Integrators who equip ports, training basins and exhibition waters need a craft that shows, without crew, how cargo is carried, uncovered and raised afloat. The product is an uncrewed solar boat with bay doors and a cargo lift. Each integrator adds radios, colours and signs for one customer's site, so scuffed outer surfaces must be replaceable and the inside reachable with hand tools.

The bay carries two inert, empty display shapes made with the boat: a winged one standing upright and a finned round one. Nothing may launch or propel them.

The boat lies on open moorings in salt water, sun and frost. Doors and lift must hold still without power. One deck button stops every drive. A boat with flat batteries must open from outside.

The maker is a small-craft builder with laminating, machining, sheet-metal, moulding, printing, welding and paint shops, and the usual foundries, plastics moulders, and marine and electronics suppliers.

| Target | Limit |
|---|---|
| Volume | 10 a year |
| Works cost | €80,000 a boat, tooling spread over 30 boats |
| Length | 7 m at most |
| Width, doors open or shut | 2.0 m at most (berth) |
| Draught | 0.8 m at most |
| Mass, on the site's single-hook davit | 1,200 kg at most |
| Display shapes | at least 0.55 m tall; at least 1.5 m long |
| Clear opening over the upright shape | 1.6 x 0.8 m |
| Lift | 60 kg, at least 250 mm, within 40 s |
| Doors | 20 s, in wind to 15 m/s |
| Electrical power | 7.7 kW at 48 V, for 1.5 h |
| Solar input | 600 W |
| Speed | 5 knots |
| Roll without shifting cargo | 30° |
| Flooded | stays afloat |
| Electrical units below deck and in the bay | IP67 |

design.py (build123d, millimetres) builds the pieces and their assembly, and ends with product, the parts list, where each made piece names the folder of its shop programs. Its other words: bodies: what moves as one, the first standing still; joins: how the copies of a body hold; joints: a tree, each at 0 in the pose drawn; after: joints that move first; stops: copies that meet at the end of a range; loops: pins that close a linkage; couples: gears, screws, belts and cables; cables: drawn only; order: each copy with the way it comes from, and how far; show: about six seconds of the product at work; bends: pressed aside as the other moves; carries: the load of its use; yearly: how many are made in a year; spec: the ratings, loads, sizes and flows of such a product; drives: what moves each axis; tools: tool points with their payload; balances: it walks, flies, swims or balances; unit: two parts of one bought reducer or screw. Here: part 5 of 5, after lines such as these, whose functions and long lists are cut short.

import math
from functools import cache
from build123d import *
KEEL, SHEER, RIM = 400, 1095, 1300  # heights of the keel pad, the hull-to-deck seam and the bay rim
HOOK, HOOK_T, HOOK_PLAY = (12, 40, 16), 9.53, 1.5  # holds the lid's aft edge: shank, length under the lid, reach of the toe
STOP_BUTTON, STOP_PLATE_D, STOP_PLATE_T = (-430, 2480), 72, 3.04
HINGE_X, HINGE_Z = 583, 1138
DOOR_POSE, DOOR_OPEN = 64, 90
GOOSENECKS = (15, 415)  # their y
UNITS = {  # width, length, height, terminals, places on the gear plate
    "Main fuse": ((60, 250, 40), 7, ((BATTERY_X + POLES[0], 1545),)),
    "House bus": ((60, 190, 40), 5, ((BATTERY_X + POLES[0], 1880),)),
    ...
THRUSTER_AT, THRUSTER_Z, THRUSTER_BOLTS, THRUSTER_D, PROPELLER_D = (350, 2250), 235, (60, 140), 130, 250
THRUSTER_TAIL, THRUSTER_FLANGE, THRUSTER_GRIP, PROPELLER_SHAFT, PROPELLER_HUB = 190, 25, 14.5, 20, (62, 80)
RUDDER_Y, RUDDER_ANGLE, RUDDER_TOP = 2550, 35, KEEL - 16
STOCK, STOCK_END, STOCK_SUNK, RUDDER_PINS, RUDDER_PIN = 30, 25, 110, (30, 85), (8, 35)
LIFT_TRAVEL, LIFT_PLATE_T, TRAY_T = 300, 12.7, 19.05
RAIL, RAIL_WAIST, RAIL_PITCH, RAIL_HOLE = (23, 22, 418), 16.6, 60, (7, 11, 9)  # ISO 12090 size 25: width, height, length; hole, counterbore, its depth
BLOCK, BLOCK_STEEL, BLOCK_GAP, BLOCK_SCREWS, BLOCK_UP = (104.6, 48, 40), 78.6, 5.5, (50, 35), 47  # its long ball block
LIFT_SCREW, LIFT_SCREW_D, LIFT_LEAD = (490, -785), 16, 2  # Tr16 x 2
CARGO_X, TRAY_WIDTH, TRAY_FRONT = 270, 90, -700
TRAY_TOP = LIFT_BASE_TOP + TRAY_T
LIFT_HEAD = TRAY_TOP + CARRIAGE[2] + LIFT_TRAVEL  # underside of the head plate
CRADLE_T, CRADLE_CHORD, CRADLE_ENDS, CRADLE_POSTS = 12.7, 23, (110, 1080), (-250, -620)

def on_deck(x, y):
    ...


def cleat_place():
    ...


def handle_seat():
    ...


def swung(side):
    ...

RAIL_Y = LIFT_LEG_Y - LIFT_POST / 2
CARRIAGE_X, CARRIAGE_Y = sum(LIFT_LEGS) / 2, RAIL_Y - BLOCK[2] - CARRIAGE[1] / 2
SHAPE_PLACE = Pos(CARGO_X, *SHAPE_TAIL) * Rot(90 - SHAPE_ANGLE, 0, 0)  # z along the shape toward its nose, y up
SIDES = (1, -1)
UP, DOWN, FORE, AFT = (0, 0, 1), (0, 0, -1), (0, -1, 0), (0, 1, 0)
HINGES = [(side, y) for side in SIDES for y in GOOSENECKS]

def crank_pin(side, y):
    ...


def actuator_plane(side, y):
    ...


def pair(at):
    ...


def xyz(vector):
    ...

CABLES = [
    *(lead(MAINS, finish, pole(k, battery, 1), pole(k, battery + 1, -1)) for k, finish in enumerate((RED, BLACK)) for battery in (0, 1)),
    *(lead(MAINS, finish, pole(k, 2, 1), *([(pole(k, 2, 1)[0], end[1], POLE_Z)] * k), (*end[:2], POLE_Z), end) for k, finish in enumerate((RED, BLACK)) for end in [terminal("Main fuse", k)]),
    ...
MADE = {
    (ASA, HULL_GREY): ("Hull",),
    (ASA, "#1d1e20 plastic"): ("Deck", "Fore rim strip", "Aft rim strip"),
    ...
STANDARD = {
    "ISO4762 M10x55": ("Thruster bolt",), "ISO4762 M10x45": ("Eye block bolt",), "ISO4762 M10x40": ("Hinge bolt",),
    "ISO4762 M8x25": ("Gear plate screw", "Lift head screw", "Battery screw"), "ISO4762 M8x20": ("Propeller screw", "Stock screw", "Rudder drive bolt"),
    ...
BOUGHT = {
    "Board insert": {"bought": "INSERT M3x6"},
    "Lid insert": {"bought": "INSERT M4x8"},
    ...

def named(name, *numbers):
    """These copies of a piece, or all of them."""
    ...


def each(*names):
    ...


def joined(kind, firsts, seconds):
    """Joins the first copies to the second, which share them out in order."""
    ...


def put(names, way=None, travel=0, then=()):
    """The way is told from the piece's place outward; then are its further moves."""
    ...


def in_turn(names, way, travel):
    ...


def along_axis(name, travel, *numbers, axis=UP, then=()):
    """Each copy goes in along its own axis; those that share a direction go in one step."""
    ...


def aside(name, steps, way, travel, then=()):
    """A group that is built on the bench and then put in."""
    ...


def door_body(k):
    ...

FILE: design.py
def hinge_base_steps(k):
    steps = [*put(named("Hinge foot", k)), *put(named("Hinge cheek", k), UP, 20), *put(named("Hinge post", k), UP, 20), *along_axis("Post screw", 32, 2 * k - 1, 2 * k),
             *along_axis("Hinge bush", 12, 2 * k - 1, 2 * k)]
    return [*aside(f"hinge base {k}", steps, UP, 700), *along_axis("Hinge bolt", 42, *range(4 * k - 3, 4 * k + 1)),
            *aside(f"drive {k}", [*put(named("Actuator", k) + named("Actuator rod", k)), *along_axis("Eye bush", 22, k)], (-HINGES[k - 1][0], 0, 0.3), 120),
            *along_axis("Base pin", 125, k), *along_axis("Base clip", 25, k, axis=(-1, 0, 0))]


def door_frame_steps(k):
    side = HINGES[k - 1][0]
    out = (swung(side) * Pos(UP)).position - swung(side).position
    steps = [*put(named("Gooseneck", k)), *put(named("Door bar", k), out, 30), *put(named("Door loop", 2 * k - 1, 2 * k), out, 30), *put(named("Door tie", k), out, 30)]
    return [*aside(f"door frame {k}", steps, (-side, 0, 0), 130, [OUT]),
            *along_axis("Hinge pin", 100, k, then=[(-side * 250, 0, 0), OUT]), *along_axis("Hinge washer", 12, k, then=[(-side * 250, 0, 0), OUT]),
            *along_axis("Hinge clip", 28, k, axis=(-1, 0, 0)), *along_axis("Hinge set screw", 30, k, then=[(-side * 250, 0, 0), OUT]),
            *along_axis("Crank pin", 46, k), *along_axis("Crank clip", 25, k, axis=(-1, 0, 0))]


def door_steps(k):
    side, sign = ("Port", "Starboard")[k], SIDES[k]
    out = (swung(sign) * Pos(sign * 0.2, 0, 1)).position - swung(sign).position
    return [*put(named(f"{side} door"), out, 150), *along_axis("Door screw", 22, *range(12 * k + 1, 12 * k + 13)), *put(each(f"{side} solar cells", f"{side} solar ribbons"), out, 150)]


def rotor_steps(k):
    steps = [*put(named("Drone pod", k)), *along_axis("Drone guard", 30, 3 * k - 2, 3 * k - 1, 3 * k, axis=(1, 0, 0))]
    return aside(f"rotor {k}", steps, DOWN, 150)


OUT = (0, 0, 900)  # up and out of the boat
CHOCKS = each("Port chock", "Starboard chock")
PANELS = each("Port fore panel", "Port aft panel", "Starboard fore panel", "Starboard aft panel", "Bow panel", "Bow cap")
WEBS = each("Fore frame", "Mid frame", "Aft frame", "Mid bulkhead", "Aft bulkhead", "Fore bulkhead")
SHAPE_AXIS, SHAPE_UP = ((SHAPE_PLACE * Pos(way)).position - SHAPE_PLACE.position for way in (UP, AFT))
STOP_AXIS, CLEAT_AXIS = on_deck(*STOP_BUTTON)[1], Plane(cleat_place()).z_dir
ORDER = [
    *put(named("Hull")), *put(named("Stringer"), UP, 700), *in_turn(WEBS, UP, 700), *put(CHOCKS, AFT, 80, [OUT]),
    *put(each("Port foil", "Starboard foil", "Port fin", "Starboard fin"), DOWN, 50), *put(each("Thruster", "Thruster shaft"), DOWN, 50),
    *put(each("Foil backing", "Fin backing", "Thruster backing"), UP, 700), *put(named("Foil bolt"), DOWN, 73, [(0, 350, 0)]), *put(named("Fin bolt"), DOWN, 200),
    *put(named("Thruster bolt"), DOWN, 68, [(0, 350, 0)]),
    *put(each("Port propeller", "Starboard propeller"), AFT, 82), *along_axis("Propeller washer", 10), *along_axis("Lock washer", 10, 1, 2), *along_axis("Propeller screw", 22),
    *aside("trunk", [*put(named("Rudder trunk")), *along_axis("Rudder bush", 45), *in_turn(named("Rudder seal"), UP, 20)], UP, 700), *along_axis("Trunk bolt", 47),
    *aside("rudder", [*put(named("Rudder stock")), *put(named("Rudder blade"), DOWN, STOCK_SUNK + 5), *put(named("Rudder pin"), (1, 0, 0), 42)], DOWN, 300),
    *along_axis("Anode", 10), *along_axis("Anode screw", 25), *put(named("Drive plate"), UP, 500), *along_axis("Drive plate screw", 27),
    *put(named("Rudder key"), (1, 0, 0), 10), *put(each("Rudder drive", "Rudder drive sleeve"), UP, 500),
    *along_axis("Rudder drive bolt", 22, 1, 4, then=[(60, 0, 0), OUT]), *along_axis("Rudder drive bolt", 22, 2, 3, then=[(-60, 0, 0), OUT]),
    *in_turn([*each("Stock washer", "Angle magnet"), *named("Lock washer", 3), *each("Stock screw", "Angle sensor")], UP, 25), *along_axis("Angle sensor screw", 14),
    *put(named("Battery tray", 1, 2, 3) + named("Pump pad") + named("Gear bearer"), UP, 700), *put(each("Battery", "Mid foam") + named("Bilge pump", 1, 2, 3), UP, 700),
    *put(named("Battery screw"), UP, 700), *along_axis("Pump screw", 22, *range(1, 7)), *along_axis("Bilge outlet", 60), *along_axis("Outlet nut", 42),
    *along_axis("Main switch", 75), *along_axis("Switch nut", 60), *along_axis("Service socket", 50), *along_axis("Service nut", 35), *put(named("Bow camera"), FORE, 120),
    {"group": "electrics", "steps": [
        *put(named("Gear plate")), *put(each(*UNITS, "Drive box"), UP, 30), *along_axis("Gear screw", 14), *put(each("Board insert", "Lid insert"), UP, 70),
        *put(named("Drive board"), UP, 70), *along_axis("Board screw", 70),
        *along_axis("Box socket", 18, axis=DOWN, then=[(0, 0, 40)]), *along_axis("Socket nut", 14), *along_axis("Box plug", 10),
        *in_turn(each("Box gasket", "Box lid"), UP, 20), *along_axis("Box lid screw", 18)]},
    *put(["@electrics"], UP, 700), *along_axis("Gear plate screw", 27),
    *put(each("Small gland", "Large gland", "Thruster gland"), FORE, 12), *along_axis("Breather", 14), *put(named("Stern foam"), UP, 500),
    *put(each("Eye block", "Eye plate"), UP, 700), *along_axis("Eye block bolt", 47),
    *put(named("Computer"), FORE, 30), *along_axis("Computer screw", 18),
    *aside("fore floor", [*put(named("Fore floor")), *put(named("Backing plate"), DOWN, 20), *along_axis("Floor gland", 10, 1, 2), *put(named("Bay drain"), UP, 50)], UP, 20, [(0, 30, 0), OUT]),
    *aside("aft floor", [*put(named("Aft floor")), *along_axis("Floor gland", 10, 3), *along_axis("Bilge pump", 10, 4), *along_axis("Pump screw", 18, 7, 8)], UP, 700),
    *in_turn(each("Aft wall", "Port wall", "Starboard wall"), UP, 700), *along_axis("Grommet", 12, axis=DOWN), *along_axis("Hose grommet", 12, axis=DOWN), *along_axis("Wall vent", 12, axis=DOWN),
    *along_axis("Wall pad", 15), *({"put": named(name), "in_place": "poured"} for name in ("Port bow foam", "Starboard bow foam")),
    *put(named("Lid gasket"), UP, 700), *put(named("Floor lid"), UP, 700), *along_axis("Floor lid screw", 20), *in_turn(each("Eye seat", "Lifting eye"), UP, 40),
    *(step for k in range(1, 5) for step in hinge_base_steps(k)),
    *aside("lift frame", [*put(named("Lift base")), *put(each("Lift leg", "Lift post", "Screw bush"), UP, 20), *along_axis("Lift base screw", 27),
                          *put(each("Lift rail", "Lift block"), FORE, 45), *put(named("Rail screw")[4:], FORE, 40),
                          {**put(named("Rail screw")[:4], FORE, 40)[0], "aside": {block: [0, 0, 200] for block in named("Lift block")}},
                          *along_axis("Lift switch", 10), *along_axis("Lift switch screw", 14)], UP, 700), *along_axis("Lift bolt", 42),
    *aside("tray", [*put(named("Lift tray")), *put(each("Cradle", "Tail guard"), UP, 20), *put(named("Saddle"), SHAPE_UP, 20),
                    *put(named("Lift carriage"), UP, 20), *along_axis("Carriage screw", 42),
                    *put(each("Lift nut", "Lead screw"), UP, 30), *along_axis("Lift nut screw", 22)], UP, 700), *along_axis("Block screw", 47, then=[OUT]),
    *aside("lift head", [*put(named("Lift head")), *put(each("Lift gearbox", "Lift motor", "Lift motor shaft"), UP, 35), *along_axis("Lift motor screw", 22)], UP, 200),
    *along_axis("Lift head screw", 27), *put(named("Lead screw pin"), (-1, 0, 0), 150, [OUT]),
    *put(named("Arch"), UP, 350), *along_axis("Arch screw", 60, then=[(0, 60, 0), OUT]),
    *aside("centre", [*put(named("Centre strip")), *put(named("Centre web"), DOWN, 60)], UP, 100), *along_axis("Centre strip screw", 22),
    *({"put": named(name), "in_place": "poured"} for name in ("Fore bead", "Aft bead", "Sheer bead")),
    *aside("deck", [
        *put(named("Deck")), *put(named("Sheer strip"), UP, 300), *put(each("Port panel tape", "Starboard panel tape"), UP, 220), *in_turn(PANELS, UP, 220), *along_axis("Panel screw", 18),
        *aside("hatch", [*put(named("Hatch")), *in_turn(each("Hatch hook", "Hatch seal"), DOWN, 60), *put(named("Hatch handle"), handle_seat()[1], 30), *along_axis("Latch nut", 25)], FORE, HOOK[2] + 1, [OUT]),
        *put(named("Latch cam"), -handle_seat()[1], 10), *along_axis("Latch washer", 10), *along_axis("Latch screw", 14),
        *in_turn(each("Stern hatch seal", "Stern hatch"), UP, 80), *along_axis("Stern hatch screw", 18),
        *put(named("Cleat"), CLEAT_AXIS, 60), *in_turn(each("Cleat pad", "Cleat plate"), -CLEAT_AXIS, 45), *along_axis("Cleat washer", 20), *along_axis("Cleat nut", 20),
        *put(each("Sensor pod", "Stern light", "Antenna fin"), UP, 40), *put(named("Light bezel"), UP, 40), *put(named("Camera"), AFT, 35),
        *put(named("Stop plate"), STOP_AXIS, 20), *put(named("Stop button"), STOP_AXIS, 20), *put(named("Stop contacts"), -STOP_AXIS, 30),
        *in_turn(named("Fore rim strip", 1, 2) + named("Aft rim strip", 1, 2) + named("Rim gasket"), UP, 20)], UP, 500),
    *(step for k in range(1, 5) for step in door_frame_steps(k)), *door_steps(0), *door_steps(1), *put(named("Seam seal"), UP, 30),
    {"group": "finned shape", "steps": [*put(named("Shape tube")), *put(named("Shape tail"), -SHAPE_AXIS, 35), *put(named("Shape nose"), SHAPE_AXIS, 35),
                                        *along_axis("Tail fin", 15, axis=AFT), *along_axis("Canard", 15, axis=AFT)]},
    {"put": ["@finned shape"], "path": [xyz(SHAPE_UP * 40), [-100, 0, 0], xyz(SHAPE_AXIS * 90), xyz(OUT)]}, *along_axis("Cradle screw", 37, then=[SHAPE_AXIS * 120, (-200, 0, 0), OUT]),
    *put(named("Drone stand"), UP, 700), *along_axis("Drone stand screw", 22),
    *aside("drone", [*put(named("Drone tail")), *in_turn(each("Drone body", "Drone nose"), UP, 20), *along_axis("Drone wing", 30, axis=(1, 0, 0)),
                     *along_axis("Drone leg", 30, axis=(1, 0, 0)), *(step for k in range(1, 5) for step in rotor_steps(k))], UP, 1200),
    *along_axis("Drone lock washer", 500, then=[OUT]), *along_axis("Drone lock screw", 500, then=[OUT])]

# Shells, webs and walls are bonded with structural adhesive; the aluminium frames are TIG welded.
# The adhesive also fills the half millimetre left at the edges of frames and at the top of the bay walls, where it is not drawn
JOINS = [
    *joined("glue", each("Port foil", "Starboard foil", "Port fin", "Starboard fin", "Foil backing", "Fin backing", "Thruster backing", "Rudder trunk"), ["Hull-1"]),
    *([f"{end} bead-1", other, "glue"] for end in ("Fore", "Aft") for other in ("Hull-1", f"{end} bulkhead-1", "Deck-1")),
    *joined("glue", each("Sheer bead", "Stringer", "Mid foam", "Pump pad", "Gear bearer", "Bilge outlet", "Main switch", "Service socket", "Bow camera")
            + WEBS[:-1] + CHOCKS + named("Battery tray", 1, 2, 3), ["Hull-1"]),
    *joined("glue", CHOCKS, ["Fore bulkhead-1"]),
    *joined("glue", named("Stern foam"), ["Aft bulkhead-1"]), *joined("glue", each("Port bow foam", "Starboard bow foam"), each("Port wall", "Starboard wall")),
    *(join for floor_name in each("Fore floor", "Aft floor") for join in joined("glue", each("Stringer", "Mid frame"), [floor_name])),
    *joined("glue", each("Fore bulkhead", "Mid bulkhead", "Fore frame", "Backing plate", "Bay drain", "Port wall", "Starboard wall"), ["Fore floor-1"]),
    *joined("glue", each("Aft frame", "Aft wall"), ["Aft floor-1"]), *joined("glue", named("Wall vent"), ["Aft wall-1"]),
    *joined("glue", named("Wall pad"), each("Port wall", "Starboard wall")),
    *joined("glue", each("Sheer bead", "Sheer strip", "Port panel tape", "Starboard panel tape", "Cleat pad", "Sensor pod", "Stern light", "Light bezel", "Antenna fin", "Stop plate")
            + named("Fore rim strip", 1, 2) + named("Aft rim strip", 1, 2), ["Deck-1"]),
    *joined("glue", each("Port aft panel", "Starboard aft panel"), each("Port panel tape", "Starboard panel tape")),
    *joined("glue", named("Fore rim strip", 1, 2) + named("Aft rim strip", 1, 2), ["Rim gasket-1"]),
    ["Hatch seal-1", "Hatch-1", "glue"], ["Stern hatch seal-1", "Stern hatch-1", "glue"], ["Camera-1", "Sensor pod-1", "glue"], ["Angle magnet-1", "Stock washer-1", "glue"],
    *joined("glue", each("Port solar cells", "Seam seal"), ["Port door-1"]), ["Starboard solar cells-1", "Starboard door-1", "glue"],
    *joined("weld", named("Hinge cheek"), named("Hinge foot")), *joined("weld", named("Gooseneck"), named("Door bar")),
    *joined("weld", named("Door loop"), named("Door bar")), *joined("weld", named("Door loop"), named("Door tie")),
    *joined("weld", each("Cradle", "Tail guard"), ["Lift tray-1"]), *joined("weld", named("Saddle"), ["Cradle-1"]),
    ["Centre web-1", "Centre strip-1", "weld"], ["Hatch hook-1", "Hatch-1", "weld"],
    # Bushes, seals and spring pins are sold oversize, and are drawn as they sit in their holes
    *joined("press", named("Hinge bush"), named("Hinge post")), *joined("press", named("Eye bush"), named("Actuator rod")),
    ["Screw bush-1", "Lift base-1", "press"], ["Lead screw pin-1", "Lift motor shaft-1", "press"],
    *joined("press", each("Board insert", "Lid insert"), ["Drive box-1"]),  # knurled and melted in
    *joined("press", each("Rudder bush", "Rudder seal"), ["Rudder trunk-1"]), *joined("press", named("Rudder pin"), ["Rudder blade-1"]),
    *joined("glue", each("Shape tail", "Shape nose", "Tail fin", "Canard"), ["Shape tube-1"]),
    *joined("glue", each("Drone body", "Drone wing", "Drone leg"), ["Drone tail-1"]), ["Drone nose-1", "Drone body-1", "glue"], *joined("glue", named("Drone pod"), named("Drone wing")),
    *joined("glue", named("Drone guard"), named("Drone pod"))]

DOORS, THRUSTERS = ("port door", "starboard door"), ("port thruster", "starboard thruster")
product = {
    "name": "Uncrewed solar boat with bay doors",
    "yearly": 10,
    "pieces": {
        **{name: {"folder": name.lower().replace(" ", "_"), "material": material, "finish": finish} for (material, finish), names in MADE.items() for name in names},
        **{name: {"bought": size, "finish": "stainless steel"} for size, names in STANDARD.items() for name in names},
        **BOUGHT},
    "bodies": {
        "hull": ["Hull-1"],
        **{door: door_body(k) for k, door in enumerate(DOORS)},
        **{f"actuator {k}": named("Actuator", k) for k in range(1, 5)},
        **{f"actuator rod {k}": named("Actuator rod", k) + named("Eye bush", k) for k in range(1, 5)},
        "lift": each("Lift tray", "Lift carriage", "Lift block", "Block screw", "Carriage screw", "Cradle", "Saddle", "Tail guard", "Lift nut", "Lift nut screw",
                     "Shape tube", "Shape tail", "Shape nose", "Tail fin", "Canard", "Cradle screw"),
        "lead screw": each("Lead screw", "Lift motor shaft", "Lead screw pin"),
        "rudder": each("Rudder stock", "Rudder blade", "Rudder pin", "Rudder key", "Rudder drive sleeve", "Stock washer", "Stock screw", "Angle magnet")
        + named("Lock washer", 3) + named("Anode", 5) + named("Anode screw", 5),
        **{name: [f"Thruster shaft-{k}", f"Propeller washer-{k}", f"Lock washer-{k}", f"Propeller screw-{k}", f"{name.split()[0].title()} propeller-1"] for k, name in enumerate(THRUSTERS, 1)}},
    "joins": JOINS,
    "joints": [
        *({"name": door, "type": "hinge", "on": "hull", "moves": door, "at": [side * HINGE_X, GOOSENECKS[0], HINGE_Z], "axis": [0, side, 0], "range": [-DOOR_POSE, DOOR_OPEN - DOOR_POSE]}
          for door, side in zip(DOORS, SIDES)),
        *({"name": f"actuator {k} tilt", "type": "hinge", "on": "hull", "moves": f"actuator {k}", "at": xyz(actuator_plane(*at).origin), "axis": [0, 1, 0]} for k, at in enumerate(HINGES, 1)),
        *({"name": f"actuator {k} stroke", "type": "slide", "on": f"actuator {k}", "moves": f"actuator rod {k}", "at": xyz(crank_pin(*at)), "axis": list(actuator_plane(*at).z_dir)}
          for k, at in enumerate(HINGES, 1)),
        {"name": "lift", "type": "slide", "on": "hull", "moves": "lift", "at": [CARRIAGE_X, RAIL_Y - RAIL[1], TRAY_TOP + BLOCK_UP], "axis": [0, 0, 1], "range": [0, LIFT_TRAVEL], "after": {"port door": DOOR_OPEN - DOOR_POSE}},
        {"name": "lead screw", "type": "hinge", "on": "hull", "moves": "lead screw", "at": [*LIFT_SCREW, LIFT_HEAD], "axis": [0, 0, 1]},
        {"name": "rudder", "type": "hinge", "on": "hull", "moves": "rudder", "at": [0, RUDDER_Y, KEEL], "axis": [0, 0, 1], "range": [-RUDDER_ANGLE, RUDDER_ANGLE]},
        *({"name": name, "type": "hinge", "on": "hull", "moves": name, "at": [x, y + THRUSTER_TAIL, THRUSTER_Z], "axis": [0, side, 0]} for name, side, (x, y) in zip(THRUSTERS, SIDES, pair(THRUSTER_AT)))],
    "loops": [{"between": [f"actuator rod {k}", DOORS[at[0] < 0]], "at": xyz(crank_pin(*at)), "axis": [0, 1, 0]} for k, at in enumerate(HINGES, 1)],
    "couples": [{"follows": "lead screw", "drive": "lift", "ratio": -360 / LIFT_LEAD, "between": ["Lead screw-1", "Lift nut-1"], "unit": True}],
    "stops": [{"joint": "lift", "at": 0, "between": ["Lift tray-1", "Lift base-1"]}, {"joint": "lift", "at": LIFT_TRAVEL, "between": ["Lift carriage-1", "Lift head-1"]}],
    "bends": [["Seam seal-1", "Starboard door-1"]],
    "drives": [
        # two actuators of 2000 N a door, on a lever of 74 mm at the worst angle; only the first is named
        # the doors have no latches: the actuators hold their middles shut, and their ends lie on the gasket by weight
        *({"joint": door, "by": [f"Actuator-{k}", f"Actuator rod-{k}"], "rated": 280, "peak": 340, "speed": 6.6, "brake": True} for door, k in zip(DOORS, (1, 3))),
        {"joint": "lift", "by": ["Lift gearbox-1", "Lift motor shaft-1"], "rated": 1500, "peak": 1580, "speed": 10, "brake": True},
        {"joint": "rudder", "by": ["Rudder drive-1", "Rudder drive sleeve-1"], "rated": 60, "peak": 75, "speed": 15, "brake": True},
        *({"joint": name, "by": [f"Thruster-{k}", f"Thruster shaft-{k}"], "rated": 20, "peak": 30, "speed": 9000} for k, name in enumerate(THRUSTERS, 1))],
    "tools": [{"on": "Lift tray-1", "at": [CARGO_X, CRADLE_POSTS[0], TRAY_TOP], "payload_kg": 60}],
    "carries": [{"on": ["Lift tray-1"], "newtons": 600}],
    "balances": True,  # it floats, and stands in a cradle ashore
    # Supply rails
    #  48 V battery: three batteries in parallel and the main fuse block. Each door's laminate charges them at 7 A through its tracker and a fuse of that block, by a red lead
    #    down each gooseneck; the laminates stay under 50 V. The shore charger does so through the service socket. Nothing else lies ahead of the main switch.
    #  48 V house, 200 A: main fuse, main switch in the transom, house bus.
    #  48 V drive, 160 A: house bus, contactor, drive bus. It feeds the controller in each thruster pod (74 A, limited to 90 A) by two cores of 16 mm2, with the CAN pair beside them.
    #  24 V, 20 A: drive bus, drive converter, drive board. Six H-bridges, which limit and report their current, feed the four door actuators, the lift and the rudder; each motor's cable
    #    also carries its Hall counter or angle sensor and its end switches. The lift's two limit switches have a cable of their own. Doors, lift and rudder lock themselves.
    #    Each lead plugs into a keyed socket in the wall of the drive box; the supply takes four poles each way.
    #  Service: 24 V at the socket's other two poles pulls in the service relay, which takes the port door's actuators off the board and runs them. So a dead boat can be opened.
    #  12 V, 15 A: house bus, house converter, ahead of the contactor. It feeds the four pumps, the board's logic and, with the CAN bus, the computer;
    #    the computer feeds the antenna by coax, the bow camera, and the stern camera, which switches the stern light.
    #  Stop circuit: the contactor's coil lies in series with the deck stop button and the board's watchdog switch, which a radio stop opens too. It cuts every drive that the batteries feed.
    #    The button's second contact lies in series with the service relay's coil, by a lead from the back of the service socket and a fifth core in the service lead.
    "cables": CABLES,
    "order": ORDER,
    "show": [
        {"move": {door: DOOR_OPEN - DOOR_POSE for door in DOORS}, "seconds": 0.8},
        {"move": {"lift": LIFT_TRAVEL}, "seconds": 1.2},
        {"move": {"lift": 0}, "seconds": 1},
        {"move": {door: -DOOR_POSE for door in DOORS}, "seconds": 1.5},
        {"move": {"rudder": RUDDER_ANGLE, **{name: 720 for name in THRUSTERS}}, "seconds": 0.8},
        {"move": {"rudder": -RUDDER_ANGLE, **{name: 1800 for name in THRUSTERS}}, "seconds": 1.2}],
    "spec": {"grams": 900000, "volts": 48, "watts": 7700},
}
